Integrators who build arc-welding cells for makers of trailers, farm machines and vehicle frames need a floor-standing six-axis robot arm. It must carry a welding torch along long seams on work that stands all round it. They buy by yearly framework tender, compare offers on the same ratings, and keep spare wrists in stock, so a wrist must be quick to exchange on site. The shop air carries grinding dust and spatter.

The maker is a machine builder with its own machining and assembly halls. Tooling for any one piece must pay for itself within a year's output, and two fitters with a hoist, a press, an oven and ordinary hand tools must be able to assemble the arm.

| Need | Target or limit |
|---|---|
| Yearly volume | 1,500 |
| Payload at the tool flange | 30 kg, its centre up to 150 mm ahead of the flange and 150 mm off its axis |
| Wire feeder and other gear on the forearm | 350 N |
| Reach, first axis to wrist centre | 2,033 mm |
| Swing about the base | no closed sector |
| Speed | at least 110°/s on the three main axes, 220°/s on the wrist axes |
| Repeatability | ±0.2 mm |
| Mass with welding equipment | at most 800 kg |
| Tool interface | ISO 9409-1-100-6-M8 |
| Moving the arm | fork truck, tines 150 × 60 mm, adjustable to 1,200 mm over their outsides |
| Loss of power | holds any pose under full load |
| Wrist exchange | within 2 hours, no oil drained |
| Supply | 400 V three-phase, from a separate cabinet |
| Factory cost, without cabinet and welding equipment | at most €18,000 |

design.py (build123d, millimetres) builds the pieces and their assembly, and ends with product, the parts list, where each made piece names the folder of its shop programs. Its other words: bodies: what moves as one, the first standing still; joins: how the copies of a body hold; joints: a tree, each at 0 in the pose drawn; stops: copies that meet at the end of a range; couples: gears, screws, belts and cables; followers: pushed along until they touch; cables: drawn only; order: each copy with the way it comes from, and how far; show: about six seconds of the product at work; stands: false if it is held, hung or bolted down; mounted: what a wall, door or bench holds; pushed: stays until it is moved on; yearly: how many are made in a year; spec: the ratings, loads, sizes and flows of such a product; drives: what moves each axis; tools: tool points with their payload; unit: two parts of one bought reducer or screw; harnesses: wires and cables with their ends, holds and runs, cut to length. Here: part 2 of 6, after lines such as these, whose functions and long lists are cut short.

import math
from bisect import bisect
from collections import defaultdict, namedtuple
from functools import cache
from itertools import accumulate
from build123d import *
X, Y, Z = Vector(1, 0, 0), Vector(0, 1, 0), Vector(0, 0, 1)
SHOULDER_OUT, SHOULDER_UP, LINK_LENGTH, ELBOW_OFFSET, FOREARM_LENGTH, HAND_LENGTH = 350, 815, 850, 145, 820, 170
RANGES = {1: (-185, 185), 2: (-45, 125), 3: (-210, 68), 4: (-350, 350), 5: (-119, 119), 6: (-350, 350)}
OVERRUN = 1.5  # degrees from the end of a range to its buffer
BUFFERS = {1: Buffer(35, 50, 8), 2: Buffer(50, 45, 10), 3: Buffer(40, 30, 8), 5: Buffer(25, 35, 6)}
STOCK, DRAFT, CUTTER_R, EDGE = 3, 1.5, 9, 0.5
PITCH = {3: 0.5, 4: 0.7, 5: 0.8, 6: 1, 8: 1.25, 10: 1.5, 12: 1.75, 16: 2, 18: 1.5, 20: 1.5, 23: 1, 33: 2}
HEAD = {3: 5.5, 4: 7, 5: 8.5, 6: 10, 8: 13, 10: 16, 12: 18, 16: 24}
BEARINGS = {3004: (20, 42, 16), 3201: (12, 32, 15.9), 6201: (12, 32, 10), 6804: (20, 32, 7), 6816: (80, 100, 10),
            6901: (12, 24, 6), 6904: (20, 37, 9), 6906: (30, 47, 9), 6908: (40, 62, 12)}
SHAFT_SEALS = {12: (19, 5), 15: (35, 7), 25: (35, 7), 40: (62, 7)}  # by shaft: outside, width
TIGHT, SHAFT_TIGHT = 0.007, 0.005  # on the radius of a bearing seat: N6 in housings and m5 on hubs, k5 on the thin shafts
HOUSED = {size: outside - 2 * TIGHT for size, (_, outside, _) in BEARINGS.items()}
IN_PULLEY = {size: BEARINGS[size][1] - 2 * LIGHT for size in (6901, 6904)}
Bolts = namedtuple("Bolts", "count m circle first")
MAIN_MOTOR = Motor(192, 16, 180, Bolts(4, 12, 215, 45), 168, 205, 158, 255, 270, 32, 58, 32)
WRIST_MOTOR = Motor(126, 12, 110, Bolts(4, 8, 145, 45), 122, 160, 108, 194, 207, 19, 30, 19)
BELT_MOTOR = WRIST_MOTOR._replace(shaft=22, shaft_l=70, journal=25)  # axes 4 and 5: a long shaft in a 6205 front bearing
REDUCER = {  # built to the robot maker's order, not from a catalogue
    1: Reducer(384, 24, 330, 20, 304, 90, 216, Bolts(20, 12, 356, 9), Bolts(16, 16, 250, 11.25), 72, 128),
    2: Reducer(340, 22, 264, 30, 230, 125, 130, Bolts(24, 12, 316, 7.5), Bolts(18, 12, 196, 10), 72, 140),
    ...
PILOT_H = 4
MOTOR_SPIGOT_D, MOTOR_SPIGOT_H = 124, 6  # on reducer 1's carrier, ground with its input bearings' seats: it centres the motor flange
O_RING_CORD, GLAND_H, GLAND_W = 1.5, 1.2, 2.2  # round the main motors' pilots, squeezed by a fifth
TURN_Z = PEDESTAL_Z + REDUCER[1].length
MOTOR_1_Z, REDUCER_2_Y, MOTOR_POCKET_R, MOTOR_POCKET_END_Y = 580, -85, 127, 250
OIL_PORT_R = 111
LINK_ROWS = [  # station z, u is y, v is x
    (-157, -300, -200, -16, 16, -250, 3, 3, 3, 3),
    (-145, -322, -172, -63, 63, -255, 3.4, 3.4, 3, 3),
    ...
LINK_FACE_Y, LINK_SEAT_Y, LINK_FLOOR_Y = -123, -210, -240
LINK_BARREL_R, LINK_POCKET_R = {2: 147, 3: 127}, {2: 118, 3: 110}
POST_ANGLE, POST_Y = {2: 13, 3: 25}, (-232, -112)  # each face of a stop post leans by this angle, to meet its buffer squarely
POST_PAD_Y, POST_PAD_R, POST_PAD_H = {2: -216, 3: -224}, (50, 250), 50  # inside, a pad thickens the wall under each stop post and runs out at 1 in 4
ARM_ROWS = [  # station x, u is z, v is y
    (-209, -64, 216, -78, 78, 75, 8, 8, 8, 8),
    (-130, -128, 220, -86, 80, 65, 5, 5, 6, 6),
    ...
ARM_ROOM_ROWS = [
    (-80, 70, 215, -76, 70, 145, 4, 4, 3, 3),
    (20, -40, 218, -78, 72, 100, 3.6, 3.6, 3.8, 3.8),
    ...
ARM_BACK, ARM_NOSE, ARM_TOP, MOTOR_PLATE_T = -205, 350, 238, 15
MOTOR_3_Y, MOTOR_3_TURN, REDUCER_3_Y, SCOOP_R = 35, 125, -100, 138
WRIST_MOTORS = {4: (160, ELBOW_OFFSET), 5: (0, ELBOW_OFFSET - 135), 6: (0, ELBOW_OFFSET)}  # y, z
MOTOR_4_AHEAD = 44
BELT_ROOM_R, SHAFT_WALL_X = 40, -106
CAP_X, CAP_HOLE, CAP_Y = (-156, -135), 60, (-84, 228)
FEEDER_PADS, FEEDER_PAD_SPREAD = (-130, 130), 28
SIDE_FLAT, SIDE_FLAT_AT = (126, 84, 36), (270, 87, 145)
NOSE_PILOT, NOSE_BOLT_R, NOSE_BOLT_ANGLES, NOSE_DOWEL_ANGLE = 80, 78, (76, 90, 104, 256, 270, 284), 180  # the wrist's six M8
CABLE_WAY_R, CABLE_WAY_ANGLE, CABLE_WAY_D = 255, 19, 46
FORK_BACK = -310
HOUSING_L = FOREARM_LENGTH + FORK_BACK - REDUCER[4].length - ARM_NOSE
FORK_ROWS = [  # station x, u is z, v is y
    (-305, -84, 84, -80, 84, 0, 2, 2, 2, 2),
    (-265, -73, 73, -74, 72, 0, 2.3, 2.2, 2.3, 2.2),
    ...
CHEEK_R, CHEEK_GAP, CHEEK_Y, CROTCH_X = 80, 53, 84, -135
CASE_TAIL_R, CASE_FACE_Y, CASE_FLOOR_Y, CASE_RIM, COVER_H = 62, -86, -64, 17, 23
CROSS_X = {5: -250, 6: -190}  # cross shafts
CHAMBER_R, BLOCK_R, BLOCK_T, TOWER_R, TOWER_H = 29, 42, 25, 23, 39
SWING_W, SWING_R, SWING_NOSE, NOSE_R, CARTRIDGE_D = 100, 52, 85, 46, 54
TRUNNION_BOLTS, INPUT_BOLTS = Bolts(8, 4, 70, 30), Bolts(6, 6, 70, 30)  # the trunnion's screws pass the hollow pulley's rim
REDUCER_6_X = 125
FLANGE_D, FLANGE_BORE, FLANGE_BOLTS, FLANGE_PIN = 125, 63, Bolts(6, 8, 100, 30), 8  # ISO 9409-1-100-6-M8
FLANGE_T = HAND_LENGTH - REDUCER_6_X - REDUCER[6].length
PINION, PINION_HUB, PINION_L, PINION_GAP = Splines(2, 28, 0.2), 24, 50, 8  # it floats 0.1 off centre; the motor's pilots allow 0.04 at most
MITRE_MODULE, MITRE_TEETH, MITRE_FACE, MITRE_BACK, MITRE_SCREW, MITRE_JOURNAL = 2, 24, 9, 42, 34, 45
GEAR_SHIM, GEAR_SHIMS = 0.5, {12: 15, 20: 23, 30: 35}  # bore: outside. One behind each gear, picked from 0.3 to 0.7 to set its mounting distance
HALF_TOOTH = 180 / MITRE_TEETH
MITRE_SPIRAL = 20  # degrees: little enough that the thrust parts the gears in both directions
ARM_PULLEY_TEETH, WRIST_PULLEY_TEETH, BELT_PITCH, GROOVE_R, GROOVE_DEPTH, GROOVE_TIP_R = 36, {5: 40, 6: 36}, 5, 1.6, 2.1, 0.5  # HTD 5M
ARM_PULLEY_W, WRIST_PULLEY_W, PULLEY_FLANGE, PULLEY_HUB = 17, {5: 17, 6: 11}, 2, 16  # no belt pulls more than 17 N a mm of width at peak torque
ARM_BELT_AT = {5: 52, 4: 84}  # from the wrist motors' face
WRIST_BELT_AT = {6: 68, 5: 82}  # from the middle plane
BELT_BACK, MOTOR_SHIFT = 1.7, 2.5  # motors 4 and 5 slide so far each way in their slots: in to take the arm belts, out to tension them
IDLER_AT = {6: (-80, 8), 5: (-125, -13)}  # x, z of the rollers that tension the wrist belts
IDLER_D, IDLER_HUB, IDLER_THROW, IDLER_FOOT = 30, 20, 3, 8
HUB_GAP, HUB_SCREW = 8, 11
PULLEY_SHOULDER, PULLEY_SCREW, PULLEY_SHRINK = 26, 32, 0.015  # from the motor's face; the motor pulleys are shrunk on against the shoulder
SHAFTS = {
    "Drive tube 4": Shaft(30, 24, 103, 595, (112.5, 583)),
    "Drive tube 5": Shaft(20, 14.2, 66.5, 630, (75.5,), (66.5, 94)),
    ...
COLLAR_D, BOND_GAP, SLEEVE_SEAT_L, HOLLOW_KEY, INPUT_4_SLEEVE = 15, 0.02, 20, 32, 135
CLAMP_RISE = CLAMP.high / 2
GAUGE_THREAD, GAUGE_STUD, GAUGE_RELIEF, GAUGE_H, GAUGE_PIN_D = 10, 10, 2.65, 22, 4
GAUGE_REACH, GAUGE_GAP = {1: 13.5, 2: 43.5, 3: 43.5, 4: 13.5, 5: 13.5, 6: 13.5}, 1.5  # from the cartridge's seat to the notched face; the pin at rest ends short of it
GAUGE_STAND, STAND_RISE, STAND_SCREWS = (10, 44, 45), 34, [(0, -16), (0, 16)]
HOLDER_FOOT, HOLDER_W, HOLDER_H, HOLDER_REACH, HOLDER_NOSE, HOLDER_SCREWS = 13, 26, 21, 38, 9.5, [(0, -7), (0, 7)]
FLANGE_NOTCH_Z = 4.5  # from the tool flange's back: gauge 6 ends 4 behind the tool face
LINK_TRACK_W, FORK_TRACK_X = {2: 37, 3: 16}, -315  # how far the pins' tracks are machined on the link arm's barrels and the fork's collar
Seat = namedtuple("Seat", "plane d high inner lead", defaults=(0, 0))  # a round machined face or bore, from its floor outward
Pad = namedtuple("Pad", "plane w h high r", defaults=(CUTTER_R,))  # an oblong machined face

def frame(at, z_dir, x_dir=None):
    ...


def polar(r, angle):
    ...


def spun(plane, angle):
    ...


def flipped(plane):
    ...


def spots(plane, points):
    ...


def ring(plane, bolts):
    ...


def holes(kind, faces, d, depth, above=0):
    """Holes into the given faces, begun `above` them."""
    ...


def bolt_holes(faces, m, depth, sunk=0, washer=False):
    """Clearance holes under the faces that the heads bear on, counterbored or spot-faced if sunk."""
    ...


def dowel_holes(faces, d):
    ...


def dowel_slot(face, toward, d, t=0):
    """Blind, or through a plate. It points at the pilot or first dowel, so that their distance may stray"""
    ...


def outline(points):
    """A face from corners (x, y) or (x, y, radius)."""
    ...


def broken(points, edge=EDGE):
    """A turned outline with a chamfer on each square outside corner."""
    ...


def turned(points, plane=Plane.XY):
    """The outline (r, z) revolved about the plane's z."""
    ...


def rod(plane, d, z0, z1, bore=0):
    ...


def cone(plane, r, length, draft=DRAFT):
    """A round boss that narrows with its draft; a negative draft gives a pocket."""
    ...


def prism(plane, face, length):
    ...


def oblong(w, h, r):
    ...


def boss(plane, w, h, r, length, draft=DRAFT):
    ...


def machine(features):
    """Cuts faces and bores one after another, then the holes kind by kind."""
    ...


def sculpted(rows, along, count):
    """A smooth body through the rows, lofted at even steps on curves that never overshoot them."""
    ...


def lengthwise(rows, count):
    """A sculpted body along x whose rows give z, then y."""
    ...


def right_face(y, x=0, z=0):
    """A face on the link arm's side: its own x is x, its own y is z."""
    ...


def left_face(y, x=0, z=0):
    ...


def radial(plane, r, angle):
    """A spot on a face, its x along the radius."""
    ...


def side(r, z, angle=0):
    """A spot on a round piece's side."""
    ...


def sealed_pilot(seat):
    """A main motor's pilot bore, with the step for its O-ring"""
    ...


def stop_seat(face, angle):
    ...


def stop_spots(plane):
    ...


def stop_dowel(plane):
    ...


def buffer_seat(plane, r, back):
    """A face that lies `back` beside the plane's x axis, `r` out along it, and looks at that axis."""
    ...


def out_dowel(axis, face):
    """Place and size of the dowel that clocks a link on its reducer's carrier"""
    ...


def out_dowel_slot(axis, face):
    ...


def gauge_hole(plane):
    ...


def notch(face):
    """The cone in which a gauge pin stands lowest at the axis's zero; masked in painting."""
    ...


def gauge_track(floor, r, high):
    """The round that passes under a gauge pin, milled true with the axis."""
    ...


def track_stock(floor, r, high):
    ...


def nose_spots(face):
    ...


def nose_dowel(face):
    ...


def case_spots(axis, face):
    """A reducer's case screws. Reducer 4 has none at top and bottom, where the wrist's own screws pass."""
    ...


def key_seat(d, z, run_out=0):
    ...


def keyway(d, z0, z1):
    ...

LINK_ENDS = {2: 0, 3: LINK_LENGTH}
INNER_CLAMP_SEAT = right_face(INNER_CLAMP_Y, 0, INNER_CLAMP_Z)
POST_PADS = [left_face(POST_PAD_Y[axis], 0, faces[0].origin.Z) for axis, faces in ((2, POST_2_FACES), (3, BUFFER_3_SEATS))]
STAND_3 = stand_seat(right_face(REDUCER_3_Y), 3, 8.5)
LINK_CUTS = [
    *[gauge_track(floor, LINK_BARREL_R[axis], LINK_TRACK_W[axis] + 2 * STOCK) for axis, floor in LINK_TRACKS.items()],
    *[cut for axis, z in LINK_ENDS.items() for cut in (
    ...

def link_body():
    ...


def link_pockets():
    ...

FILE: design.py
@cache
def link_room():
    """The hollow, open into a pocket at each end."""
    rows = [(z, y0 + 13, y1 - 13, x0 + 13, x1 - 13, *rest) for z, y0, y1, x0, x1, *rest in LINK_ROWS[4:10]]
    rows[0], rows[-1] = [(z, -335, -245, -80, 80, -290, 3, 3, 3, 3) for z in (50, LINK_LENGTH - 60)]
    with BuildPart() as part:
        add(sculpted(rows, frame((0, 0, 0), -X, Z), 20))
        for axis, z in LINK_ENDS.items():
            add(rod(left_face(LINK_FLOOR_Y - 6, 0, z), 2 * LINK_BARREL_R[axis] + 4, 0, 120), mode=Mode.SUBTRACT)
        # Pads under the stop posts
        for pad in POST_PADS:
            add(turned([(0, 0), (POST_PAD_R[0], 0), (POST_PAD_R[1], POST_PAD_H), (0, POST_PAD_H)], pad), mode=Mode.SUBTRACT)
        add(link_pockets())
        add(boss(INNER_CLAMP_SEAT.offset(STOCK - 60), 74, 32, 8, 60), mode=Mode.SUBTRACT)
    return part.part


def link_sockets():
    """The barrels' hollows, which take the reducers' bodies."""
    return [turned([(0, STOCK), (REDUCER[axis].body / 2 + 3, STOCK, 6), (REDUCER[axis].body / 2 + 5, 160), (0, 160)], left_face(LINK_SEAT_Y, 0, z)) for axis, z in LINK_ENDS.items()]


@cache
def make_link_arm():
    with BuildPart() as part:
        add(link_body())
        add(link_room(), mode=Mode.SUBTRACT)
        add(link_sockets(), mode=Mode.SUBTRACT)
        machine(LINK_CUTS)
    return part.part


# ======== Arm housing
REDUCER_3_SEAT = right_face(REDUCER_3_Y)
MOTOR_3_SEAT = spun(left_face(MOTOR_3_Y), -MOTOR_3_TURN)
ARM_BACK_FACE = frame((ARM_BACK, 0, 0), -X, -Y)
ARM_NOSE_FACE = frame((ARM_NOSE, 0, ELBOW_OFFSET), X)
WRIST_MOTOR_SPOTS = {axis: (-y, z) for axis, (y, z) in WRIST_MOTORS.items()}
PLATE_MOTORS = [WRIST_MOTOR_SPOTS[5], WRIST_MOTOR_SPOTS[6]]
MOTOR_4_SEAT = spots(ARM_BACK_FACE.offset(MOTOR_PLATE_T - MOTOR_4_AHEAD), [WRIST_MOTOR_SPOTS[4]])[0]
MOTOR_PLATE_SCREWS = [(side * 68, sum(z for _, z in PLATE_MOTORS) / 2) for side in (-1, 1)]
MOTOR_PLATE_DOWELS = [(math.copysign(52, y), z) for y, z in MOTOR_PLATE_SCREWS]
CAP_SEATS = [right_face(CAP_Y[0], CAP_X[0], ELBOW_OFFSET), left_face(CAP_Y[1], CAP_X[1], ELBOW_OFFSET)]
STOP_3_SEATS = [spun(stop_seat(REDUCER_3_SEAT, end - 90 + way * (OVERRUN + POST_ANGLE[3])), 90 + 90 * way) for way, end in zip((-1, 1), RANGES[3])]
CABLE_WAY = radial(REDUCER_3_SEAT, CABLE_WAY_R, CABLE_WAY_ANGLE)
BRACKET_SCREWS = [(CLAMP_RISE + 28, side * 16) for side in (-1, 1)]
FEEDER_FEET = [(x, side * FEEDER_PAD_SPREAD) for x in FEEDER_PADS for side in (-1, 1)]
OIL_PORTS_3 = spots(MOTOR_3_SEAT, [(0, -OIL_PORT_R + 4), (0, OIL_PORT_R - 4)])
SCOOP_POST, REAR_POST = left_face(96, 66, 143), frame((-122, 130, 75), (0, 0.023, -1))
TUBE_BEARING_SEAT = Seat(frame((SHAFT_WALL_X + BEARINGS[6908][2], 0, ELBOW_OFFSET), -X), HOUSED[6908], BEARINGS[6908][2], 38, 1)
ARM_CUTS = [
    Seat(REDUCER_3_SEAT, 344, STOCK + 1, 110),
    Pad(radial(REDUCER_3_SEAT, 238, CABLE_WAY_ANGLE + 3), 220, 250, STOCK + 1),
    Seat(REDUCER_3_SEAT.offset(-17), REDUCER[3].body + 0.04, 17, 184, 1),
    Seat(MOTOR_3_SEAT, 250, STOCK + 1, 70),
    *sealed_pilot(MOTOR_3_SEAT),
    *[cut for seat in CAP_SEATS for cut in (Seat(seat, 76, 8, 36), Seat(seat.offset(-12), CAP_HOLE, 12, 20, 1))],
    Pad(spots(ARM_BACK_FACE, [(0, 77)])[0], 176, 310, 2 * STOCK),
    Pad(spots(MOTOR_4_SEAT, [(-6, 0)])[0], 146, 170, 2 * STOCK + 1),
    Seat(MOTOR_4_SEAT.offset(-PILOT_H - 1), WRIST_MOTOR.pilot + 2 * MOTOR_SHIFT, PILOT_H + 1, 60, 1),
    TUBE_BEARING_SEAT,
    Seat(ARM_NOSE_FACE, 196, 2 * STOCK, 60),
    Seat(ARM_NOSE_FACE.offset(-6), NOSE_PILOT + 0.04, 6, 40, 1),
    *[Pad(frame((x, 0, ARM_TOP), Z), 60, 150, STOCK + 3) for x in FEEDER_PADS],
    *holes("tap", ring(REDUCER_3_SEAT, REDUCER[3].case_bolts), 10, 23),
    *holes("tap", [s for seat in STOP_3_SEATS for s in stop_spots(seat)], 10, 40),
    *dowel_holes([s for seat in STOP_3_SEATS for s in stop_dowel(seat)], 12),
    *dowel_holes(spots(ARM_BACK_FACE, MOTOR_PLATE_DOWELS), 6),
    *holes("tap", spots(CABLE_WAY, BRACKET_SCREWS), 8, 14),
    *holes("tap", ring(MOTOR_3_SEAT, MAIN_MOTOR.bolts), 12, 27),
    *holes("tap", OIL_PORTS_3, 18, 26),
    *holes("tap", [s for seat in [MOTOR_4_SEAT, *spots(ARM_BACK_FACE, PLATE_MOTORS)] for s in ring(seat, WRIST_MOTOR.bolts)], 8, 20),
    *holes("tap", spots(ARM_BACK_FACE, MOTOR_PLATE_SCREWS), 6, 15),
    *holes("tap", nose_spots(ARM_NOSE_FACE), 8, 23),
    dowel_slot(nose_dowel(ARM_NOSE_FACE), ARM_NOSE_FACE, 6),
    *holes("tap", spots(Plane.XY.offset(ARM_TOP), FEEDER_FEET), 8, 24),
    *holes("tap", spots(STAND_3, STAND_SCREWS), 5, 12),
    *holes("tap", [SCOOP_POST, REAR_POST], 8, 15),
]


@cache
def arm_body():
    back, reach = ARM_BACK - STOCK, STOCK - REDUCER_3_Y
    with BuildPart() as part:
        add(lengthwise(ARM_ROWS, 20))
        # Shallow flat in the forearm's left side
        add(boss(frame(SIDE_FLAT_AT, Y), *SIDE_FLAT, 10, -45), mode=Mode.SUBTRACT)
        # Flange of reducer 3, and the pad for stops, gauge and cable bracket
        add(cone(right_face(0), 165, reach))
        with BuildSketch(spun(right_face(0), CABLE_WAY_ANGLE)):
            add(outline([(130, -90), (212, -84, 12), (327, -32, 14), (327, 34, 14), (222, 84, 20), (170, 122, 16), (100, 110)]))
        extrude(amount=reach, taper=DRAFT)
        # Belt case of motor 4
        for y, low, high, nose in ((0, 72, 221, 16), (CAP_Y[1] - 11, 77, 215, -46), (CAP_Y[1] + STOCK, 90, 202, -70)):
            rear = MOTOR_4_SEAT.origin.X - 8 + y * math.tan(math.radians(DRAFT))
            with BuildSketch(right_face(y)):
                add(outline([(rear, low), (nose - 56, low, 14), (nose, high - 44, 24), (nose - 30, high, 24), (rear, high)]))
        loft(ruled=True)
        add(cone(right_face(0, CAP_X[0], ELBOW_OFFSET), 44, STOCK - CAP_Y[0]))
        add(cone(SCOOP_POST.offset(-16), 11, 16))
        for x in FEEDER_PADS:
            for side in (Y, -Y):
                add(boss(frame((x, 0, ARM_TOP - 22), side), 32, 50, 3, 56))
        split(bisect_by=Plane.YZ.offset(back))
    return part.part


@cache
def arm_room():
    """The hollow round the drive shafts, and the belt room behind it"""
    line = frame((0, 0, ELBOW_OFFSET), X)
    (y4, z6), z5, r = WRIST_MOTOR_SPOTS[4], WRIST_MOTORS[5][1], BELT_ROOM_R
    with BuildPart() as part:
        add(lengthwise(ARM_ROOM_ROWS, 14))
        add(prism(right_face(56), outline([(-176, 90, 10), (-176, -70, 15), (-135, -98, 30), (-78, -122, 5), (-108, 90, 5)]), 118))
        add(prism(right_face(64, -142, ELBOW_OFFSET + 26), oblong(70, 62, 8), 126))
        for y, nose in ((50, -16), (204, -56)):
            with BuildSketch(right_face(y)):
                add(outline([(-146, 130, 6), (nose - 28, 130, 6), (nose, 174, 12), (nose - 24, 204, 12), (-146, 204, 6)]))
        loft()
        add(turned([(0, -230), (SCOOP_R + 16, -230), (SCOOP_R + 12, -24), (124, -22), (126, 60), (164, 66), (164, 110), (0, 110)], right_face(0)), mode=Mode.SUBTRACT)
        add(turned([(0, 0), (CABLE_WAY_D / 2 + 11, 0), (CABLE_WAY_D / 2 + 11, -146), (CABLE_WAY_D / 2 + 36, -220), (0, -220)], CABLE_WAY), mode=Mode.SUBTRACT)
        add(rod(line, 55, SHAFT_WALL_X - 5, -70))
        add(rod(line, NOSE_PILOT - 2 * STOCK, 310, ARM_NOSE + 50))
        add(prism(ARM_BACK_FACE.offset(ARM_BACK - SHAFT_WALL_X), outline([(r, z6 + r, r - 1), (y4 - r, z6 + r, r - 1), (y4 - r, z6 - r, r - 1), (-r, z6 - r, 10), (-r, z6 - r - 12), (r, z6 - r - 12)]), 52))
        add(rod(MOTOR_4_SEAT, 2 * r - 6, -30, 50))
        add(prism(spots(ARM_BACK_FACE.offset(-62), [(0, (z5 + z6) / 2)])[0], oblong(2 * r - 2, z6 - z5 + 2 * r - 2, r - 1), 110))
        for seat in CAP_SEATS:
            add(rod(seat, CAP_HOLE - 6, -66, 30))
    return part.part


def arm_pockets():
    """Gear room of reducer 3, the scoop for motor 3, and the cable way through the arm."""
    wall = REDUCER_3_Y - MOTOR_3_Y
    gears = turned([(0, 8), (109, 8), (109, -36), (118, -50), (118, wall + 22, 2), (87, wall + 22), (86.5, wall - STOCK), (SCOOP_R, wall - STOCK, 10),
                    (SCOOP_R + 5, wall - 210), (0, wall - 210)], REDUCER_3_SEAT)
    r = CABLE_WAY_D / 2
    return [gears, turned([(0, 8), (r + 2, 8), (r, -100), (r + 1, -150, 30), (r + 20, -205), (0, -205)], CABLE_WAY)]


@cache
def make_arm_housing():
    with BuildPart() as part:
        add(arm_body())
        add(arm_room(), mode=Mode.SUBTRACT)
        add(arm_pockets(), mode=Mode.SUBTRACT)
        machine(ARM_CUTS)
    return part.part


# ======== Wrist fork, belt cover and swing body
def case_outline(less=0):
    """The belt case: a round end on axis 5 and a smaller one round the rear cross shaft."""
    big, small, tail = CHEEK_R - less, CASE_TAIL_R - less, CROSS_X[5]
    angle = 90 + math.degrees(math.asin((big - small) / -tail))
    (bx, by), (sx, sy) = polar(big, angle), polar(small, angle)
    return Face(Wire([Edge.make_three_point_arc((bx, -by), (big, 0), (bx, by)), Edge.make_line((bx, by), (tail + sx, sy)),
                      Edge.make_three_point_arc((tail + sx, sy), (tail - small, 0), (tail + sx, -sy)), Edge.make_line((tail + sx, -sy), (bx, -by))]))


FORK_BACK_FACE = frame((FORK_BACK, 0, 0), -X)
FORK_BOLT_POINTS = [polar(REDUCER[4].out_bolts.circle / 2, way * angle) for way in (1, -1) for angle in (43, 68, 115)]
FORK_BOLT_SEATS = spots(frame((FORK_BACK + 20, 0, 0), X), FORK_BOLT_POINTS)
CASE_FACE = right_face(CASE_FACE_Y)
COVER_SCREWS = [*[polar(CHEEK_R - 9, a) for a in (-35, 35)], *[(CROSS_X[5] + x, z) for x, z in (polar(CASE_TAIL_R - 9, a) for a in (140, 220))],
                *[(x, side * (CHEEK_R - 9 - (CHEEK_R - CASE_TAIL_R) * x / CROSS_X[5])) for x in (-20, -110, -200) for side in (-1, 1)]]
CROSS_GAP = CROSS_X[6] - CROSS_X[5]
BLOCK_SEAT = right_face(-MITRE_BACK, CROSS_X[5] + CROSS_GAP / 2)
BLOCK_SCREWS = [(side * (CROSS_GAP / 2 + x), z) for side in (-1, 1) for x, z in (polar(35, a) for a in (-25, 25))]
BLOCK_DOWELS = [(0, -35), (0, 35)]
REDUCER_5_Y = SWING_W / 2 + REDUCER[5].length
REDUCER_5_SEAT = left_face(REDUCER_5_Y - REDUCER[5].flange_t)
CAP_SEAT = frame((CROTCH_X - STOCK, 0, 0), X)
CAP_BOLTS, CAP_D = Bolts(4, 4, 43, 45), 54
IDLER_SEATS = {axis: right_face(-WRIST_BELT_AT[axis], x - IDLER_THROW, z) for axis, (x, z) in IDLER_AT.items()}
COLLAR_R, COLLAR_L, HOLDER_4_Z, FORK_TRACK = 87.5, 22.5, 108.5, frame((FORK_TRACK_X, 0, 0), -X)
NOTCH_4 = left_face(COLLAR_R, ARM_NOSE - FOREARM_LENGTH + HOLDER_4_Z + HOLDER_REACH)
GAUGE_5 = left_face(SWING_W / 2 + GAUGE_REACH[5], -96)
BUFFER_5_SEATS = [buffer_seat(spun(right_face(0), way * (RANGES[5][1] + OVERRUN)), 121, way * (REDUCER[6].flange / 2 + BUFFERS[5].high)) for way in (1, -1)]
FORK_OIL_PORTS = [left_face(64, x) for x in (-232, -198)]
# With axis 4 at zero, the wrist's screws and their driver pass through the collar and over the belt case's edge
NOSE_SCREW_WAYS = [*holes("flat", nose_spots(FORK_BACK_FACE.offset(COLLAR_L)), HEAD[8] + 1, 100),
                   *holes("flat", [spot for spot in nose_spots(CAP_SEAT) if spot.origin.Y < 1], HEAD[8] + 1, 60, 6)]
FORK_CUTS = [
    gauge_track(FORK_TRACK, COLLAR_R, 20),
    Seat(FORK_BACK_FACE.offset(21), 186, STOCK + 1, 149),
    Seat(FORK_BACK_FACE, REDUCER[4].carrier + 4, STOCK + 1, 20),
    Seat(FORK_BACK_FACE.offset(-PILOT_H - 1), REDUCER[4].pilot + 0.04, PILOT_H + 1, 0, EDGE),
    Seat(frame((CROSS_X[5] - MITRE_JOURNAL, 0, 0), -X), HOUSED[6906], BEARINGS[6906][2] + 1, 0, EDGE),
    Pad(spots(CASE_FACE, [(-116, 0)])[0], 410, 176, STOCK + 2),
    Pad(BLOCK_SEAT, CROSS_GAP + 2 * BLOCK_R + 0.2, 2 * BLOCK_R + 0.2, 25, BLOCK_R + 0.1),
    Seat(right_face(-56), HOUSED[6816], -56 - CASE_FLOOR_Y, 60, EDGE),
    *[Seat(seat, IDLER_HUB + 2, STOCK + 1) for seat in IDLER_SEATS.values()],
    Seat(left_face(CHEEK_Y), 2 * CHEEK_R + 6, STOCK + 2, 100),
    Seat(REDUCER_5_SEAT, REDUCER[5].flange + 1, REDUCER[5].flange_t, 100, EDGE),
    Seat(left_face(CHEEK_GAP - 2), REDUCER[5].body + 0.04, REDUCER_5_SEAT.origin.Y - CHEEK_GAP + 2, 76, EDGE),
    Seat(CAP_SEAT, CAP_D, STOCK + 1),
    Seat(CAP_SEAT.offset(-11), 28, 11),
    Seat(CAP_SEAT.offset(-BEARINGS[6804][2]), HOUSED[6804], BEARINGS[6804][2], 0, EDGE),
    *bolt_holes(FORK_BOLT_SEATS, 8, 22, CROTCH_X - FORK_BACK - 14, washer=True),
    *NOSE_SCREW_WAYS,
    out_dowel_slot(4, frame(FORK_BACK_FACE.origin, X)),
    *dowel_holes(spots(BLOCK_SEAT, BLOCK_DOWELS), 6),
    *holes("tap", spots(CASE_FACE, COVER_SCREWS), 5, 12),
    *holes("tap", spots(BLOCK_SEAT, BLOCK_SCREWS), 5, 12),
    *holes("clear", spots(BLOCK_SEAT, [(side * (CROSS_GAP / 2 + MITRE_SCREW), 0) for side in (-1, 1)]), 7, 28),  # for the gears' set screws
    *holes("tap", ring(REDUCER_5_SEAT, REDUCER[5].case_bolts), 5, 13),
    *holes("tap", ring(CAP_SEAT, CAP_BOLTS), 4, 8),
    *holes("tap", IDLER_SEATS.values(), 5, 9.5),
    *holes("flat", FORK_OIL_PORTS, 22, 0, 6),
    *holes("clear", FORK_OIL_PORTS, 12, 40),
    *holes("tap", FORK_OIL_PORTS, 18, 13),
    *holes("tap", BUFFER_5_SEATS, BUFFERS[5].stud, 14),
    *holes("flat", [GAUGE_5], 22, 0, 25),
    *gauge_hole(GAUGE_5),
    *notch(NOTCH_4),
]


@cache
def fork_body():
    with BuildPart() as part:
        add(lengthwise(FORK_ROWS, 14))
        # Collar over reducer 4
        add(turned([(0, -COLLAR_L), (COLLAR_R, -COLLAR_L), (COLLAR_R, 6, 6), (70, 24), (0, 24)], flipped(FORK_BACK_FACE)))
        add(track_stock(FORK_TRACK, COLLAR_R, FORK_TRACK_X - FORK_BACK + COLLAR_L))
        # Round cheek and belt case
        add(cone(left_face(0), CHEEK_R + 2, CHEEK_Y + STOCK))
        add(Solid.make_loft([(right_face(0) * case_outline(-2)).outer_wire(), (CASE_FACE.offset(STOCK) * case_outline()).outer_wire()], True))
    return part.part


@cache
def fork_room():
    """The gap between the cheeks, the belt room and the gear chamber."""
    with BuildPart() as part:
        add(prism(frame((CROTCH_X + 130, 0, -120), Z), oblong(260, 2 * CHEEK_GAP, 14), 240))
        add(prism(right_face(CASE_FLOOR_Y), case_outline(CASE_RIM), 50))
        for seat in IDLER_SEATS.values():
            add(cone(seat.offset(STOCK - 22), 8.8, 22), mode=Mode.SUBTRACT)
        add(rod(right_face(0), 94, 20, 70))
        add(rod(left_face(0), REDUCER[5].body - 2 * STOCK, 20, CHEEK_Y + 30))
        add(prism(BLOCK_SEAT.offset(-MITRE_BACK), oblong(CROSS_GAP + 2 * CHAMBER_R - 3, 2 * CHAMBER_R - 3, CHAMBER_R - 1.5), 70))
        add(turned([(0, FORK_BACK - 60), (82, FORK_BACK - 60), (82, FORK_BACK - 8), (76, FORK_BACK - STOCK), (20.5, FORK_BACK - STOCK), (20.5, -286), (CHAMBER_R, -280),
                    (CHAMBER_R, -160), (18.5, -154), (18.5, -148), (0, -148)], frame((0, 0, 0), X)))
        add([rod(seat, BUFFERS[5].d + 3, 0, 30) for seat in BUFFER_5_SEATS])
    return part.part


@cache
def make_wrist_fork():
    with BuildPart() as part:
        add(fork_body())
        add(fork_room(), mode=Mode.SUBTRACT)
        machine(FORK_CUTS)
    return part.part


COVER_SCREW_SEATS = spots(Plane.XY.offset(15), COVER_SCREWS)
BELT_COVER_CUTS = [Pad(frame((-116, 0, 0), -Z), 410, 176, STOCK), *bolt_holes(COVER_SCREW_SEATS, 5, 17, COVER_H - 15)]


@cache
def belt_cover_room():
    with BuildPart() as part:
        extrude(Plane.XY.offset(-14) * case_outline(CASE_RIM - 0.6), COVER_H + 9, taper=3)
        fillet(part.edges().group_by(Axis.Z)[-1], 2.5)
    return part.part


@cache
def belt_cover_body():
    with BuildPart() as part:
        extrude(Plane.XY.offset(-2) * case_outline(), COVER_H + 2, taper=3)
        fillet(part.edges().group_by(Axis.Z)[-1], 5)
        add(turned([(0, -1), (24, -1), (22, 2), (15, 2), (14, 0.5), (0, 0.5)], Plane.XY.offset(COVER_H)))
    return part.part


@cache
def make_belt_cover():
    with BuildPart() as part:
        add(belt_cover_body())
        add(belt_cover_room(), mode=Mode.SUBTRACT)
        machine(BELT_COVER_CUTS)
    return part.part


SWING_LEFT, SWING_RIGHT, SWING_FRONT = left_face(SWING_W / 2), right_face(-SWING_W / 2), frame((SWING_NOSE, 0, 0), X)
NOTCH_5, SWING_OIL_PORT = GAUGE_5.offset(-GAUGE_REACH[5]), Plane(right_face(0).location * side(SWING_R - 2, 31, 180 + HALF_TOOTH).location)

SWING_CUTS = [
    *[Seat(face, 2 * SWING_R + 14, STOCK + 2) for face in (SWING_LEFT, SWING_RIGHT, SWING_FRONT)],
    Pad(spots(NOTCH_5, [(16, 0)])[0], 64, 36, STOCK + 1),
    Seat(SWING_LEFT.offset(-PILOT_H - 1), REDUCER[5].pilot + 0.04, PILOT_H + 1, 0, EDGE),
    *[Seat(face.offset(-depth), CARTRIDGE_D + 0.04, depth, 0, EDGE) for face, depth in ((SWING_RIGHT, 36), (SWING_FRONT, 56))],
    *holes("clear", [SWING_LEFT.offset(-PILOT_H - 1)], 14, 24),
    *holes("tap", ring(SWING_LEFT, REDUCER[5].out_bolts), 8, 15),
    *holes("tap", ring(SWING_RIGHT, TRUNNION_BOLTS), TRUNNION_BOLTS.m, 12),
    *holes("tap", ring(SWING_FRONT, INPUT_BOLTS), 6, 14),
    *holes("tap", [SWING_OIL_PORT], 18, 28, 3),
    *notch(NOTCH_5),
]


@cache
def swing_body():
    with BuildPart() as part:
        add(rod(right_face(0), 2 * SWING_R, -SWING_W / 2 - STOCK, SWING_W / 2 + STOCK))
        add(turned([(0, 0), (NOSE_R + 3, 0), (NOSE_R, SWING_NOSE + STOCK), (0, SWING_NOSE + STOCK)], frame((0, 0, 0), X)))
        # Tail for the notch of axis 5
        for way in (Z, -Z):
            add(boss(frame((NOTCH_5.origin.X + 24, SWING_W / 2 - 5, 0), way), 64, 14, 3, 9))
    return part.part


@cache
def swing_room():
    """Room for the last mitre pair"""
    with BuildPart() as part:
        add(turned([(0, -31), (31, -31, 8), (31, 31, 3), (CARTRIDGE_D / 2 - STOCK, 33), (CARTRIDGE_D / 2 - STOCK, SWING_NOSE + 35), (0, SWING_NOSE + 35)], frame((0, 0, 0), X)))
        add(rod(right_face(0), CARTRIDGE_D - 2 * STOCK, 0, SWING_W / 2 + 35))
    return part.part


@cache
def make_swing_body():
    with BuildPart() as part:
        add(swing_body())
        add(swing_room(), mode=Mode.SUBTRACT)
        machine(SWING_CUTS)
    return part.part


# ======== Turned pieces: each outline is (r, z), and the axis is z
def set_screw_hole(r, z, m, bore):
    return holes("tap", [side(r, z)], m, r - bore / 2 + 2 * PITCH[m] + 1)


MOTOR_FLANGE_H, MOTOR_FLANGE_BOLTS = MOTOR_1_Z - TURN_Z - PILOT_H, Bolts(4, 10, 150, 0)
MOTOR_FLANGE_SEATS = ring(Plane.XY.offset(25), MOTOR_FLANGE_BOLTS)
# Its bore and the motor's seat are turned in one chucking; its outside stands clear of the column
MOTOR_FLANGE_R, MOTOR_FLANGE_BORE_R, MOTOR_SEAT_R = REDUCER[1].pilot / 2 - 0.5, MOTOR_SPIGOT_D / 2 + 0.005, MAIN_MOTOR.pilot / 2 + 0.01
MOTOR_FLANGE = broken([(MOTOR_FLANGE_BORE_R, 0), (MOTOR_FLANGE_R, 0), (MOTOR_FLANGE_R, MOTOR_FLANGE_H - 37), (122, MOTOR_FLANGE_H - 37), (122, MOTOR_FLANGE_H),
                       (MAIN_MOTOR.pilot / 2 + GLAND_W, MOTOR_FLANGE_H), (MAIN_MOTOR.pilot / 2 + GLAND_W, MOTOR_FLANGE_H - GLAND_H), (MOTOR_SEAT_R, MOTOR_FLANGE_H - GLAND_H),
                       (MOTOR_SEAT_R, MOTOR_FLANGE_H - 8), (MAIN_MOTOR.pilot / 2 - 3, MOTOR_FLANGE_H - 8), (MAIN_MOTOR.pilot / 2 - 3, 25), (MOTOR_FLANGE_BORE_R, 25)], 1)
OIL_FILL_1 = side(MOTOR_FLANGE_R, 58, 163)
MOTOR_FLANGE_HOLES = bolt_holes(MOTOR_FLANGE_SEATS, 10, 27) + holes("tap", ring(Plane.XY.offset(MOTOR_FLANGE_H), MAIN_MOTOR.bolts), 12, 24) + holes("tap", [OIL_FILL_1], 18, 25)


@cache
def make_motor_flange():
    with BuildPart() as part:
        add(turned(MOTOR_FLANGE))
        machine(MOTOR_FLANGE_HOLES)
    return part.part


HOUSING_R, HOUSING_FLOOR, HOLDER_4 = REDUCER[4].flange / 2, 16, side(COLLAR_R + GAUGE_REACH[4] - HOLDER_H, HOLDER_4_Z)
HOUSING_SEAL_Z, HOUSING_OIL_PORTS = HOUSING_FLOOR - SHAFT_SEALS[40][1], [side(HOUSING_R - 1, 45, angle) for angle in (120, 300)]
WRIST_HOUSING = broken([(29, -5), (NOSE_PILOT / 2 - 0.02, -5), (NOSE_PILOT / 2 - 0.02, 0), (HOUSING_R - 2, 0), (HOUSING_R - 2, 28), (HOUSING_R, 32), (HOUSING_R, HOUSING_L),
                        (REDUCER[4].body / 2 + 0.02, HOUSING_L), (REDUCER[4].body / 2 + 0.02, HOUSING_FLOOR), (SHAFT_SEALS[40][0] / 2, HOUSING_FLOOR),
                        (SHAFT_SEALS[40][0] / 2, HOUSING_SEAL_Z), (29, HOUSING_SEAL_Z)], 1)
# The wrist's screws run through the wall, outside the oil room; their holes are drilled from both ends
WRIST_HOUSING_HOLES = [*bolt_holes(nose_spots(Plane.XY.offset(HOUSING_L)) + nose_spots(flipped(Plane.XY)), 8, HOUSING_L / 2 + 1), *dowel_holes([flipped(nose_dowel(Plane.XY))], 6),
                       *holes("tap", case_spots(4, Plane.XY.offset(HOUSING_L)), 6, 16), *holes("tap", HOUSING_OIL_PORTS, 18, 28, 1),
                       Pad(HOLDER_4, HOLDER_FOOT + 5, HOLDER_W + 6, HOUSING_R - HOLDER_4.origin.X + 1, 5), *holes("tap", spots(HOLDER_4, HOLDER_SCREWS), 4, 8.5)]


@cache
def make_wrist_housing():
    with BuildPart() as part:
        add(turned(WRIST_HOUSING))
        machine(WRIST_HOUSING_HOLES)
    return part.part


ROUND_COVER_H, ROUND_COVER_SEATS = 22, ring(Plane.XY.offset(15), REDUCER[5].case_bolts)
ROUND_COVER = broken([(REDUCER[5].body / 2 + 0.05, 0), (76, 0), (76, ROUND_COVER_H - 4), (72, ROUND_COVER_H), (0, ROUND_COVER_H), (0, 18), (42, 18), (42, 9), (REDUCER[5].body / 2 + 0.05, 9)])
ROUND_COVER_HOLES = bolt_holes(ROUND_COVER_SEATS, 5, 17, ROUND_COVER_H - 15)


@cache
def make_round_cover():
    with BuildPart() as part:
        add(turned(ROUND_COVER))
        machine(ROUND_COVER_HOLES)
    return part.part


def bearing_bores(size, z0, z1):
    """The inside outline, from z1 down to z0, of a bore with a bearing at each end and a shoulder between."""
    r, shoulder, w = HOUSED[size] / 2, BEARINGS[size][1] / 2 - 1.5, BEARINGS[size][2]
    return [(r, z1), (r, z1 - w), (shoulder, z1 - w), (shoulder, z0 + w), (r, z0 + w), (r, z0)]


TRUNNION_END, TRUNNION_SHOULDER, TRUNNION_SEATS = 66, MITRE_BACK + BEARINGS[3004][2], ring(Plane.XY.offset(60), TRUNNION_BOLTS)
CIRCLIP_D, CIRCLIP_GROOVE, CIRCLIP_T, TRUNNION_START = 44.5, 1.85, 1.75, MITRE_BACK - 4.5  # DIN 472, 42 x 1.75
TRUNNION = broken([(CARTRIDGE_D / 2 - 0.01, TRUNNION_START), (CARTRIDGE_D / 2 - 0.01, SWING_W / 2), (BEARINGS[6816][0] / 2 + TIGHT, SWING_W / 2), (BEARINGS[6816][0] / 2 + TIGHT, TRUNNION_END),
                   (SHAFT_SEALS[25][0] / 2, TRUNNION_END), (SHAFT_SEALS[25][0] / 2, TRUNNION_SHOULDER + 1), (16, TRUNNION_SHOULDER + 1), (16, TRUNNION_SHOULDER),
                   (HOUSED[3004] / 2, TRUNNION_SHOULDER), (HOUSED[3004] / 2, TRUNNION_START)])
TRUNNION_HOLES = bolt_holes(TRUNNION_SEATS, TRUNNION_BOLTS.m, 10.5, TRUNNION_END - 60)


@cache
def make_trunnion():
    with BuildPart() as part:
        add(turned(TRUNNION))
        add(rod(Plane.XY, CIRCLIP_D, MITRE_BACK - CIRCLIP_GROOVE, MITRE_BACK), mode=Mode.SUBTRACT)
        machine(TRUNNION_HOLES)
    return part.part


INPUT_FLOOR, HOLDER_6 = SHAFTS["Input shaft"].seat[1], side(FLANGE_D / 2 + GAUGE_REACH[6] - HOLDER_H, HAND_LENGTH - FLANGE_T + FLANGE_NOTCH_Z - HOLDER_REACH)
INPUT_HOUSING = broken([(CARTRIDGE_D / 2 - 0.01, MITRE_BACK), (CARTRIDGE_D / 2 - 0.01, SWING_NOSE), (NOSE_R + 2, SWING_NOSE), (NOSE_R + 2, INPUT_FLOOR), (REDUCER[6].flange / 2, 112),
                        (REDUCER[6].flange / 2, REDUCER_6_X), (REDUCER[6].body / 2 + 0.02, REDUCER_6_X), (REDUCER[6].body / 2 + 0.02, INPUT_FLOOR), *bearing_bores(6901, MITRE_BACK, INPUT_FLOOR)])
INPUT_HOUSING_HOLES = [*bolt_holes(ring(Plane.XY.offset(INPUT_FLOOR), INPUT_BOLTS), 6, 16), *holes("tap", ring(Plane.XY.offset(REDUCER_6_X), REDUCER[6].case_bolts), 5, 12),
                       Pad(HOLDER_6, HOLDER_FOOT + 12, 56, 4), *holes("tap", spots(HOLDER_6, HOLDER_SCREWS), 4, 8.5),
                       *holes("clear", spots(Plane.XY.offset(INPUT_FLOOR), [(0, -19.5), (0, 19.5)]), 8, INPUT_FLOOR - MITRE_BACK + 0.3)]  # oil ways to reducer 6


@cache
def make_input_housing():
    with BuildPart() as part:
        add(turned(INPUT_HOUSING))
        machine(INPUT_HOUSING_HOLES)
    return part.part


FLANGE_FLOOR, FLANGE_SEATS = FLANGE_T - 6, ring(Plane.XY.offset(6), REDUCER[6].out_bolts)
FLANGE_RECESS = Plane.XY.offset(FLANGE_FLOOR)
TOOL_FLANGE = broken([(REDUCER[6].pilot / 2 + 0.02, 0), (FLANGE_D / 2, 0), (FLANGE_D / 2, FLANGE_T), (FLANGE_BORE / 2, FLANGE_T), (FLANGE_BORE / 2, FLANGE_FLOOR), (REDUCER[6].pilot / 2 + 0.02, FLANGE_FLOOR)], 1)
TOOL_FLANGE_HOLES = [*bolt_holes(FLANGE_SEATS, 6, 8, FLANGE_FLOOR - 6), *holes("tap", ring(Plane.XY.offset(FLANGE_T), FLANGE_BOLTS), 8, FLANGE_T + 3),
                     *holes("ream", [radial(Plane.XY.offset(FLANGE_T), FLANGE_BOLTS.circle / 2, 0)], FLANGE_PIN, FLANGE_T + 2),
                     dowel_slot(out_dowel(6, FLANGE_RECESS)[0], FLANGE_RECESS, 6, FLANGE_FLOOR), *notch(side(FLANGE_D / 2, FLANGE_NOTCH_Z))]


@cache
def make_tool_flange():
    with BuildPart() as part:
        add(turned(TOOL_FLANGE))
        machine(TOOL_FLANGE_HOLES)
    return part.part


BEARING_CAP = broken([(14, 0), (CAP_D / 2 - 0.1, 0), (CAP_D / 2 - 0.1, 4), (0, 4), (0, 1), (14, 1)])
BEARING_CAP_SEATS = ring(Plane.XY.offset(4), CAP_BOLTS)
BEARING_CAP_HOLES = bolt_holes(BEARING_CAP_SEATS, 4, 5)


@cache
def make_bearing_cap():
    with BuildPart() as part:
        add(turned(BEARING_CAP))
        machine(BEARING_CAP_HOLES)
    return part.part


# The mastering probe takes the cap's place, and presses the pin down against its spring
GAUGE_FLOOR, GAUGE_CAP_L, GAUGE_BORE, GAUGE_NECK = 2, 6, GAUGE_THREAD - PITCH[GAUGE_THREAD], 7.7
GAUGE_BLANK = broken([(0, -GAUGE_STUD), (GAUGE_THREAD / 2, -GAUGE_STUD), (GAUGE_THREAD / 2, 0), (9.5, 0), (9.5, 8), (8, 8), (8, GAUGE_H), (GAUGE_BORE / 2, GAUGE_H),
                      (GAUGE_BORE / 2, GAUGE_FLOOR), (0, GAUGE_FLOOR)], 0.9)
GAUGE_HOLES = holes("ream", [Plane.XY.offset(GAUGE_FLOOR)], GAUGE_PIN_D, GAUGE_FLOOR + GAUGE_STUD + 1) + holes("tap", [Plane.XY.offset(GAUGE_H)], GAUGE_THREAD, GAUGE_CAP_L + 2.5)


@cache
def make_gauge_cartridge():
    with BuildPart() as part:
        add(turned(GAUGE_BLANK))
        add(rod(Plane.XY, GAUGE_THREAD + 4, -GAUGE_RELIEF, 0, GAUGE_NECK), mode=Mode.SUBTRACT)
        machine(GAUGE_HOLES)
    return part.part


# ======== Gears and pulleys
def half_tooth(module, teeth, r, backlash):
    """Half the angle, in radians, of a 20 degree involute tooth at radius r."""
    involute = lambda a: math.tan(a) - a
    base = module * teeth / 2 * math.cos(math.radians(20))
    return (math.pi / 2 - backlash / module) / teeth + involute(math.radians(20)) - involute(math.acos(min(base / r, 1)))


def spline_outline(splines, hub=False):
    """A splined shaft's section, or the hole in its hub."""
    module, teeth, play = splines
    radii = [module * (teeth / 2 + height) for height in ((-1.1, -0.5, 0.25, 1, 1.2) if hub else (-1.25, -0.5, 0.25, 1))]
    flank = [(r, math.degrees(half_tooth(module, teeth, r, -play * hub))) for r in radii]
    return outline([polar(r, k * 360 / teeth + a) for k in range(teeth) for r, a in [(r, -a) for r, a in flank] + flank[::-1]])


def pinion_socket():
    """The hole in a main reducer's input. Its tips stop short of the fillets that the hob leaves at the pinion's roots."""
    module, teeth, play = PINION
    radii = [module * (teeth / 2 + height) for height in (-0.7, -0.4, 0, 0.6, 1.2)]
    flanks = [[Vector(polar(r, k * 360 / teeth + way * math.degrees(half_tooth(module, teeth, r, -play)))) for r in radii[::-way]] for k in range(teeth) for way in (-1, 1)]
    return Face(Wire([edge for a, b in zip(flanks, flanks[1:] + flanks[:1]) for edge in (Edge.make_spline(a), Edge.make_line(a[-1], b[0]))]))


PINION_R, PINION_HUB_R, KEY_W, KEY_TOP = PINION.module * (PINION.teeth + 2) / 2, 25, 10, 19  # DIN 6885 key, 10 x 8
PINION_HOLES = set_screw_hole(PINION_HUB_R, HUB_SCREW, 6, 2 * KEY_TOP)


def pinion_outline(bore=MAIN_MOTOR.shaft):
    return broken([(bore / 2, 0), (PINION_HUB_R, 0), (PINION_HUB_R, PINION_HUB), (PINION_R, PINION_HUB), (PINION_R, PINION_L), (bore / 2, PINION_L)])


@cache
def make_motor_pinion():
    with BuildPart() as part:
        add(turned(pinion_outline()))
        extrude(spline_outline(PINION), PINION_L, mode=Mode.INTERSECT)
        Box(KEY_TOP + 0.3, KEY_W, PINION_L, align=(Align.MIN, Align.CENTER, Align.MIN), mode=Mode.SUBTRACT)
        machine(PINION_HOLES)
    return part.part


MITRE_CONE, MITRE_HUB_R, MITRE_BACKLASH = MITRE_MODULE * MITRE_TEETH / math.sqrt(2), 16, 0.05
MITRE_TOE = 1 - MITRE_FACE / MITRE_CONE


def on_back_cone(height, share=1):
    """(r, z) from the pitch cone's apex of a point `height` above the pitch line, at that share of the cone distance."""
    return share * (MITRE_CONE + height) / math.sqrt(2), share * (MITRE_CONE - height) / math.sqrt(2)


def mitre_outline(bore, bearing):
    """With a bearing, the hub goes on as its journal."""
    r, toe, heel = bore / 2, on_back_cone(-3, MITRE_TOE), on_back_cone(-5.5)
    back = [(r + 1.7, MITRE_BACK - 2), (r + 1.7, MITRE_BACK - GEAR_SHIM), (r, MITRE_BACK - GEAR_SHIM)]
    if bearing:
        journal, end = BEARINGS[bearing][0] / 2 + TIGHT, MITRE_JOURNAL + BEARINGS[bearing][2]
        back = [(journal + 1.7, MITRE_BACK - 2), (journal + 1.7, MITRE_JOURNAL - GEAR_SHIM), (journal, MITRE_JOURNAL - GEAR_SHIM), (journal, end), (r, end)]
    hub = broken([(MITRE_HUB_R, heel[1]), (MITRE_HUB_R, MITRE_BACK - 2), *back, (r, toe[1]), toe])
    return [*hub, on_back_cone(MITRE_MODULE, MITRE_TOE), on_back_cone(MITRE_MODULE), heel]


def mitre_gap(share, hand):
    """A tooth gap's section at that share of the cone distance."""
    teeth = MITRE_TEETH * math.sqrt(2)
    flank = [(h, (MITRE_CONE + h) * (math.pi / teeth - half_tooth(MITRE_MODULE, teeth, MITRE_CONE + h, MITRE_BACKLASH))) for h in (-2.5, -1.3, 0, 1.2, 2.4)]
    twist = hand * math.sqrt(2) * math.tan(math.radians(MITRE_SPIRAL)) * math.log(share)
    left, right = ([Vector(*polar(r, math.degrees(twist + way * w * share / r)), z) for h, w in flank for r, z in [on_back_cone(h, share)]] for way in (1, -1))
    return Wire([Edge.make_spline(left), Edge.make_line(left[-1], right[-1]), Edge.make_spline(right[::-1]), Edge.make_line(right[0], left[0])])


def mitre_holes(bore):
    return set_screw_hole(MITRE_HUB_R, MITRE_SCREW, 6, bore)


# Bought in matched pairs, hardened and ground, to run in oil at 11 m/s: bore, hand (1 is right), the bearing on its hub
MITRES = {"Mitre gear 12": (12, 1, None), "Mitre gear 20": (20, -1, None), "Hub gear 12": (12, -1, 6804), "Hub gear 20": (20, -1, 6906)}
HUB_SEAL_Z = 25  # tube 5 ends here in its gear, and the seal round shaft 6 sits ahead of it


@cache
def make_mitre_gear(name):
    bore, hand, bearing = MITRES[name]
    sealed = name == "Hub gear 20"
    with BuildPart() as part:
        add(turned(mitre_outline(bore, bearing)))
        if sealed:
            add(rod(Plane.XY, bore + 2, on_back_cone(-3, MITRE_TOE)[1], HUB_SEAL_Z, SHAFT_SEALS[12][0]))
        add(keyway(bore, (HUB_SEAL_Z + 3.5) * sealed, 60), mode=Mode.SUBTRACT)
        machine(mitre_holes(bore))
        with PolarLocations(0, MITRE_TEETH):
            add(Solid.make_loft([mitre_gap(share, hand) for share in (MITRE_TOE - 0.004, 0.83, 0.93, 1.03)]), mode=Mode.SUBTRACT)
    return part.part


Pulley = namedtuple("Pulley", "teeth outline floor top bore holes", defaults=(None, ()))  # its grooves run from the flange at floor to the free end at top; the bore has a keyway


def pulley_r(teeth):
    return round(teeth * BELT_PITCH / math.pi / 2 - 0.57, 2)


def motor_pulley(axis):
    r, at, shaft = pulley_r(ARM_PULLEY_TEETH), ARM_BELT_AT[axis] - MOTOR_4_AHEAD * (axis == 4), BELT_MOTOR.shaft
    bore, hub = (shaft - PULLEY_SHRINK) / 2, 21
    points = [(bore, PULLEY_SHOULDER), (hub, PULLEY_SHOULDER), (hub, at - PULLEY_FLANGE), (r + 3, at - PULLEY_FLANGE), (r + 3, at), (r, at), (r, at + ARM_PULLEY_W), (bore, at + ARM_PULLEY_W)]
    return Pulley(ARM_PULLEY_TEETH, broken(points), at, at + ARM_PULLEY_W, shaft, set_screw_hole(hub, PULLEY_SCREW, 6, shaft))


def tube_pulley(bore, bearing, end):
    r, w, d, deep = pulley_r(ARM_PULLEY_TEETH), ARM_PULLEY_W, IN_PULLEY[bearing], BEARINGS[bearing][2]
    points = [(d / 2, 0), (r, 0), (r, w), (r + 3, w), (r + 3, w + PULLEY_FLANGE), (23, w + PULLEY_FLANGE), (23, TUBE_PULLEY_L), *end, (bore / 2, deep), (d / 2, deep)]
    return Pulley(ARM_PULLEY_TEETH, broken(points), w, 0, bore, set_screw_hole(23, TUBE_PULLEY_L - 6, 6, bore))


def wrist_rim(axis, z=0):
    r = pulley_r(WRIST_PULLEY_TEETH[axis])
    return [(r + 3, z), (r + 3, z + PULLEY_FLANGE), (r, z + PULLEY_FLANGE), (r, z + WRIST_PULLEY_L[axis])]


def wrist_pulley(axis, flange_outside):
    """An end screw clamps its hub against the shaft's collar."""
    length, r = WRIST_PULLEY_L[axis], 10
    hub = [(6, length), (6, length - PULLEY_HUB), (r, length - PULLEY_HUB), (r, 0)] if flange_outside else [(r, length), (r, PULLEY_HUB), (6, PULLEY_HUB), (6, 0)]
    return Pulley(WRIST_PULLEY_TEETH[axis], broken(wrist_rim(axis) + hub), PULLEY_FLANGE, length, 12)


TUBE_PULLEY_L, WRIST_PULLEY_L = 30, {axis: w + PULLEY_FLANGE for axis, w in WRIST_PULLEY_W.items()}
JOURNAL_4_R, JOURNAL_4_END = BEARINGS[6908][0] / 2 + TIGHT, TUBE_PULLEY_L + BEARINGS[6908][2]
HOLLOW_END, HOLLOW_SEAT = WRIST_BELT_AT[6] + WRIST_PULLEY_L[6], SHAFTS["Through shaft"].seat[0]
HOLLOW_SEAL_Z = HOLLOW_SEAT - SHAFT_SEALS[12][1] - 0.5
HOLLOW_JOURNAL_D, HOLLOW_LAND_D = BEARINGS[3004][0] + 2 * TIGHT, 25


def hollow_outline(stock=0):
    """With `stock` for grinding on the journal and the seal's land."""
    journal, land, seat, seal = HOLLOW_JOURNAL_D / 2 + stock, HOLLOW_LAND_D / 2 + stock, IN_PULLEY[6901] / 2, SHAFT_SEALS[12][0] / 2
    return broken([(7, 20), (9.99, 20), (9.99, MITRE_BACK), (journal, MITRE_BACK + 0.2), (journal, TRUNNION_SHOULDER), (land, TRUNNION_SHOULDER), (land, WRIST_BELT_AT[6]),
                   *wrist_rim(6, WRIST_BELT_AT[6]), (seat, HOLLOW_END), (seat, HOLLOW_SEAT), (seal, HOLLOW_SEAT), (seal, HOLLOW_SEAL_Z), (7, HOLLOW_SEAL_Z)])


PULLEYS = {
    "Motor pulley 4": motor_pulley(4),
    "Motor pulley 5": motor_pulley(5),
    "Tube pulley 4": tube_pulley(30, 6904, [(JOURNAL_4_R, TUBE_PULLEY_L), (JOURNAL_4_R, JOURNAL_4_END), (15, JOURNAL_4_END)]),
    "Tube pulley 5": tube_pulley(20, 6901, [(10, TUBE_PULLEY_L)]),
    "Cross pulley 5": wrist_pulley(5, True),
    "Cross pulley 6": wrist_pulley(6, True),
    "Wrist pulley": wrist_pulley(5, False),
    "Hollow pulley": Pulley(WRIST_PULLEY_TEETH[6], hollow_outline(), HOLLOW_END - WRIST_PULLEY_W[6], HOLLOW_END),
}
HOLLOW_KEY_SEAT = key_seat(20, HOLLOW_KEY)


def groove_arcs(teeth, off=0):
    """The groove on the x axis as three arcs (start, centre, end): tip, round root, tip; `off` away from the metal."""
    r, apart = pulley_r(teeth), GROOVE_R + GROOVE_TIP_R
    root, tip_r = X * (r - GROOVE_DEPTH + GROOVE_R), r - GROOVE_TIP_R + 0.05
    angle = math.degrees(math.acos((root.X ** 2 + tip_r ** 2 - apart ** 2) / (2 * root.X * tip_r)))
    a, b = tips = [Vector(polar(tip_r, way * angle)) for way in (1, -1)]
    crests, flanks = zip(*[[tip + way.normalized() * (GROOVE_TIP_R + off) for way in (tip, root - tip)] for tip in tips])
    return [(crests[0], a, flanks[0]), (flanks[0], root, flanks[1]), (flanks[1], b, crests[1])]


def toothed_pulley(name, seats=()):
    pulley, arcs = PULLEYS[name], groove_arcs(PULLEYS[name].teeth)
    first, last = arcs[0][0], arcs[-1][-1]
    flanks = [Edge.make_three_point_arc(a, centre + (a + b - centre * 2).normalized() * (a - centre).length, b) for a, centre, b in arcs]
    groove = Face(Wire([*flanks, *Wire.make_polygon([last, last + X, first + X, first], close=False).edges()]))
    with BuildPart() as part:
        add(turned(pulley.outline))
        if pulley.bore:
            add(keyway(pulley.bore, -10, 80), mode=Mode.SUBTRACT)
        machine([*pulley.holes, *seats])
        with BuildSketch(Plane.XY.offset(pulley.floor)), PolarLocations(0, pulley.teeth):
            add(groove)
        extrude(amount=pulley.top - pulley.floor, mode=Mode.SUBTRACT)
    return part.part


@cache
def make_motor_pulley_4():
    return toothed_pulley("Motor pulley 4")


@cache
def make_motor_pulley_5():
    return toothed_pulley("Motor pulley 5")


@cache
def make_tube_pulley_4():
    return toothed_pulley("Tube pulley 4")


@cache
def make_tube_pulley_5():
    return toothed_pulley("Tube pulley 5")


@cache
def make_cross_pulley_5():
    return toothed_pulley("Cross pulley 5")


@cache
def make_cross_pulley_6():
    return toothed_pulley("Cross pulley 6")


@cache
def make_wrist_pulley():
    return toothed_pulley("Wrist pulley")


@cache
def make_hollow_pulley():
    return toothed_pulley("Hollow pulley", [HOLLOW_KEY_SEAT])
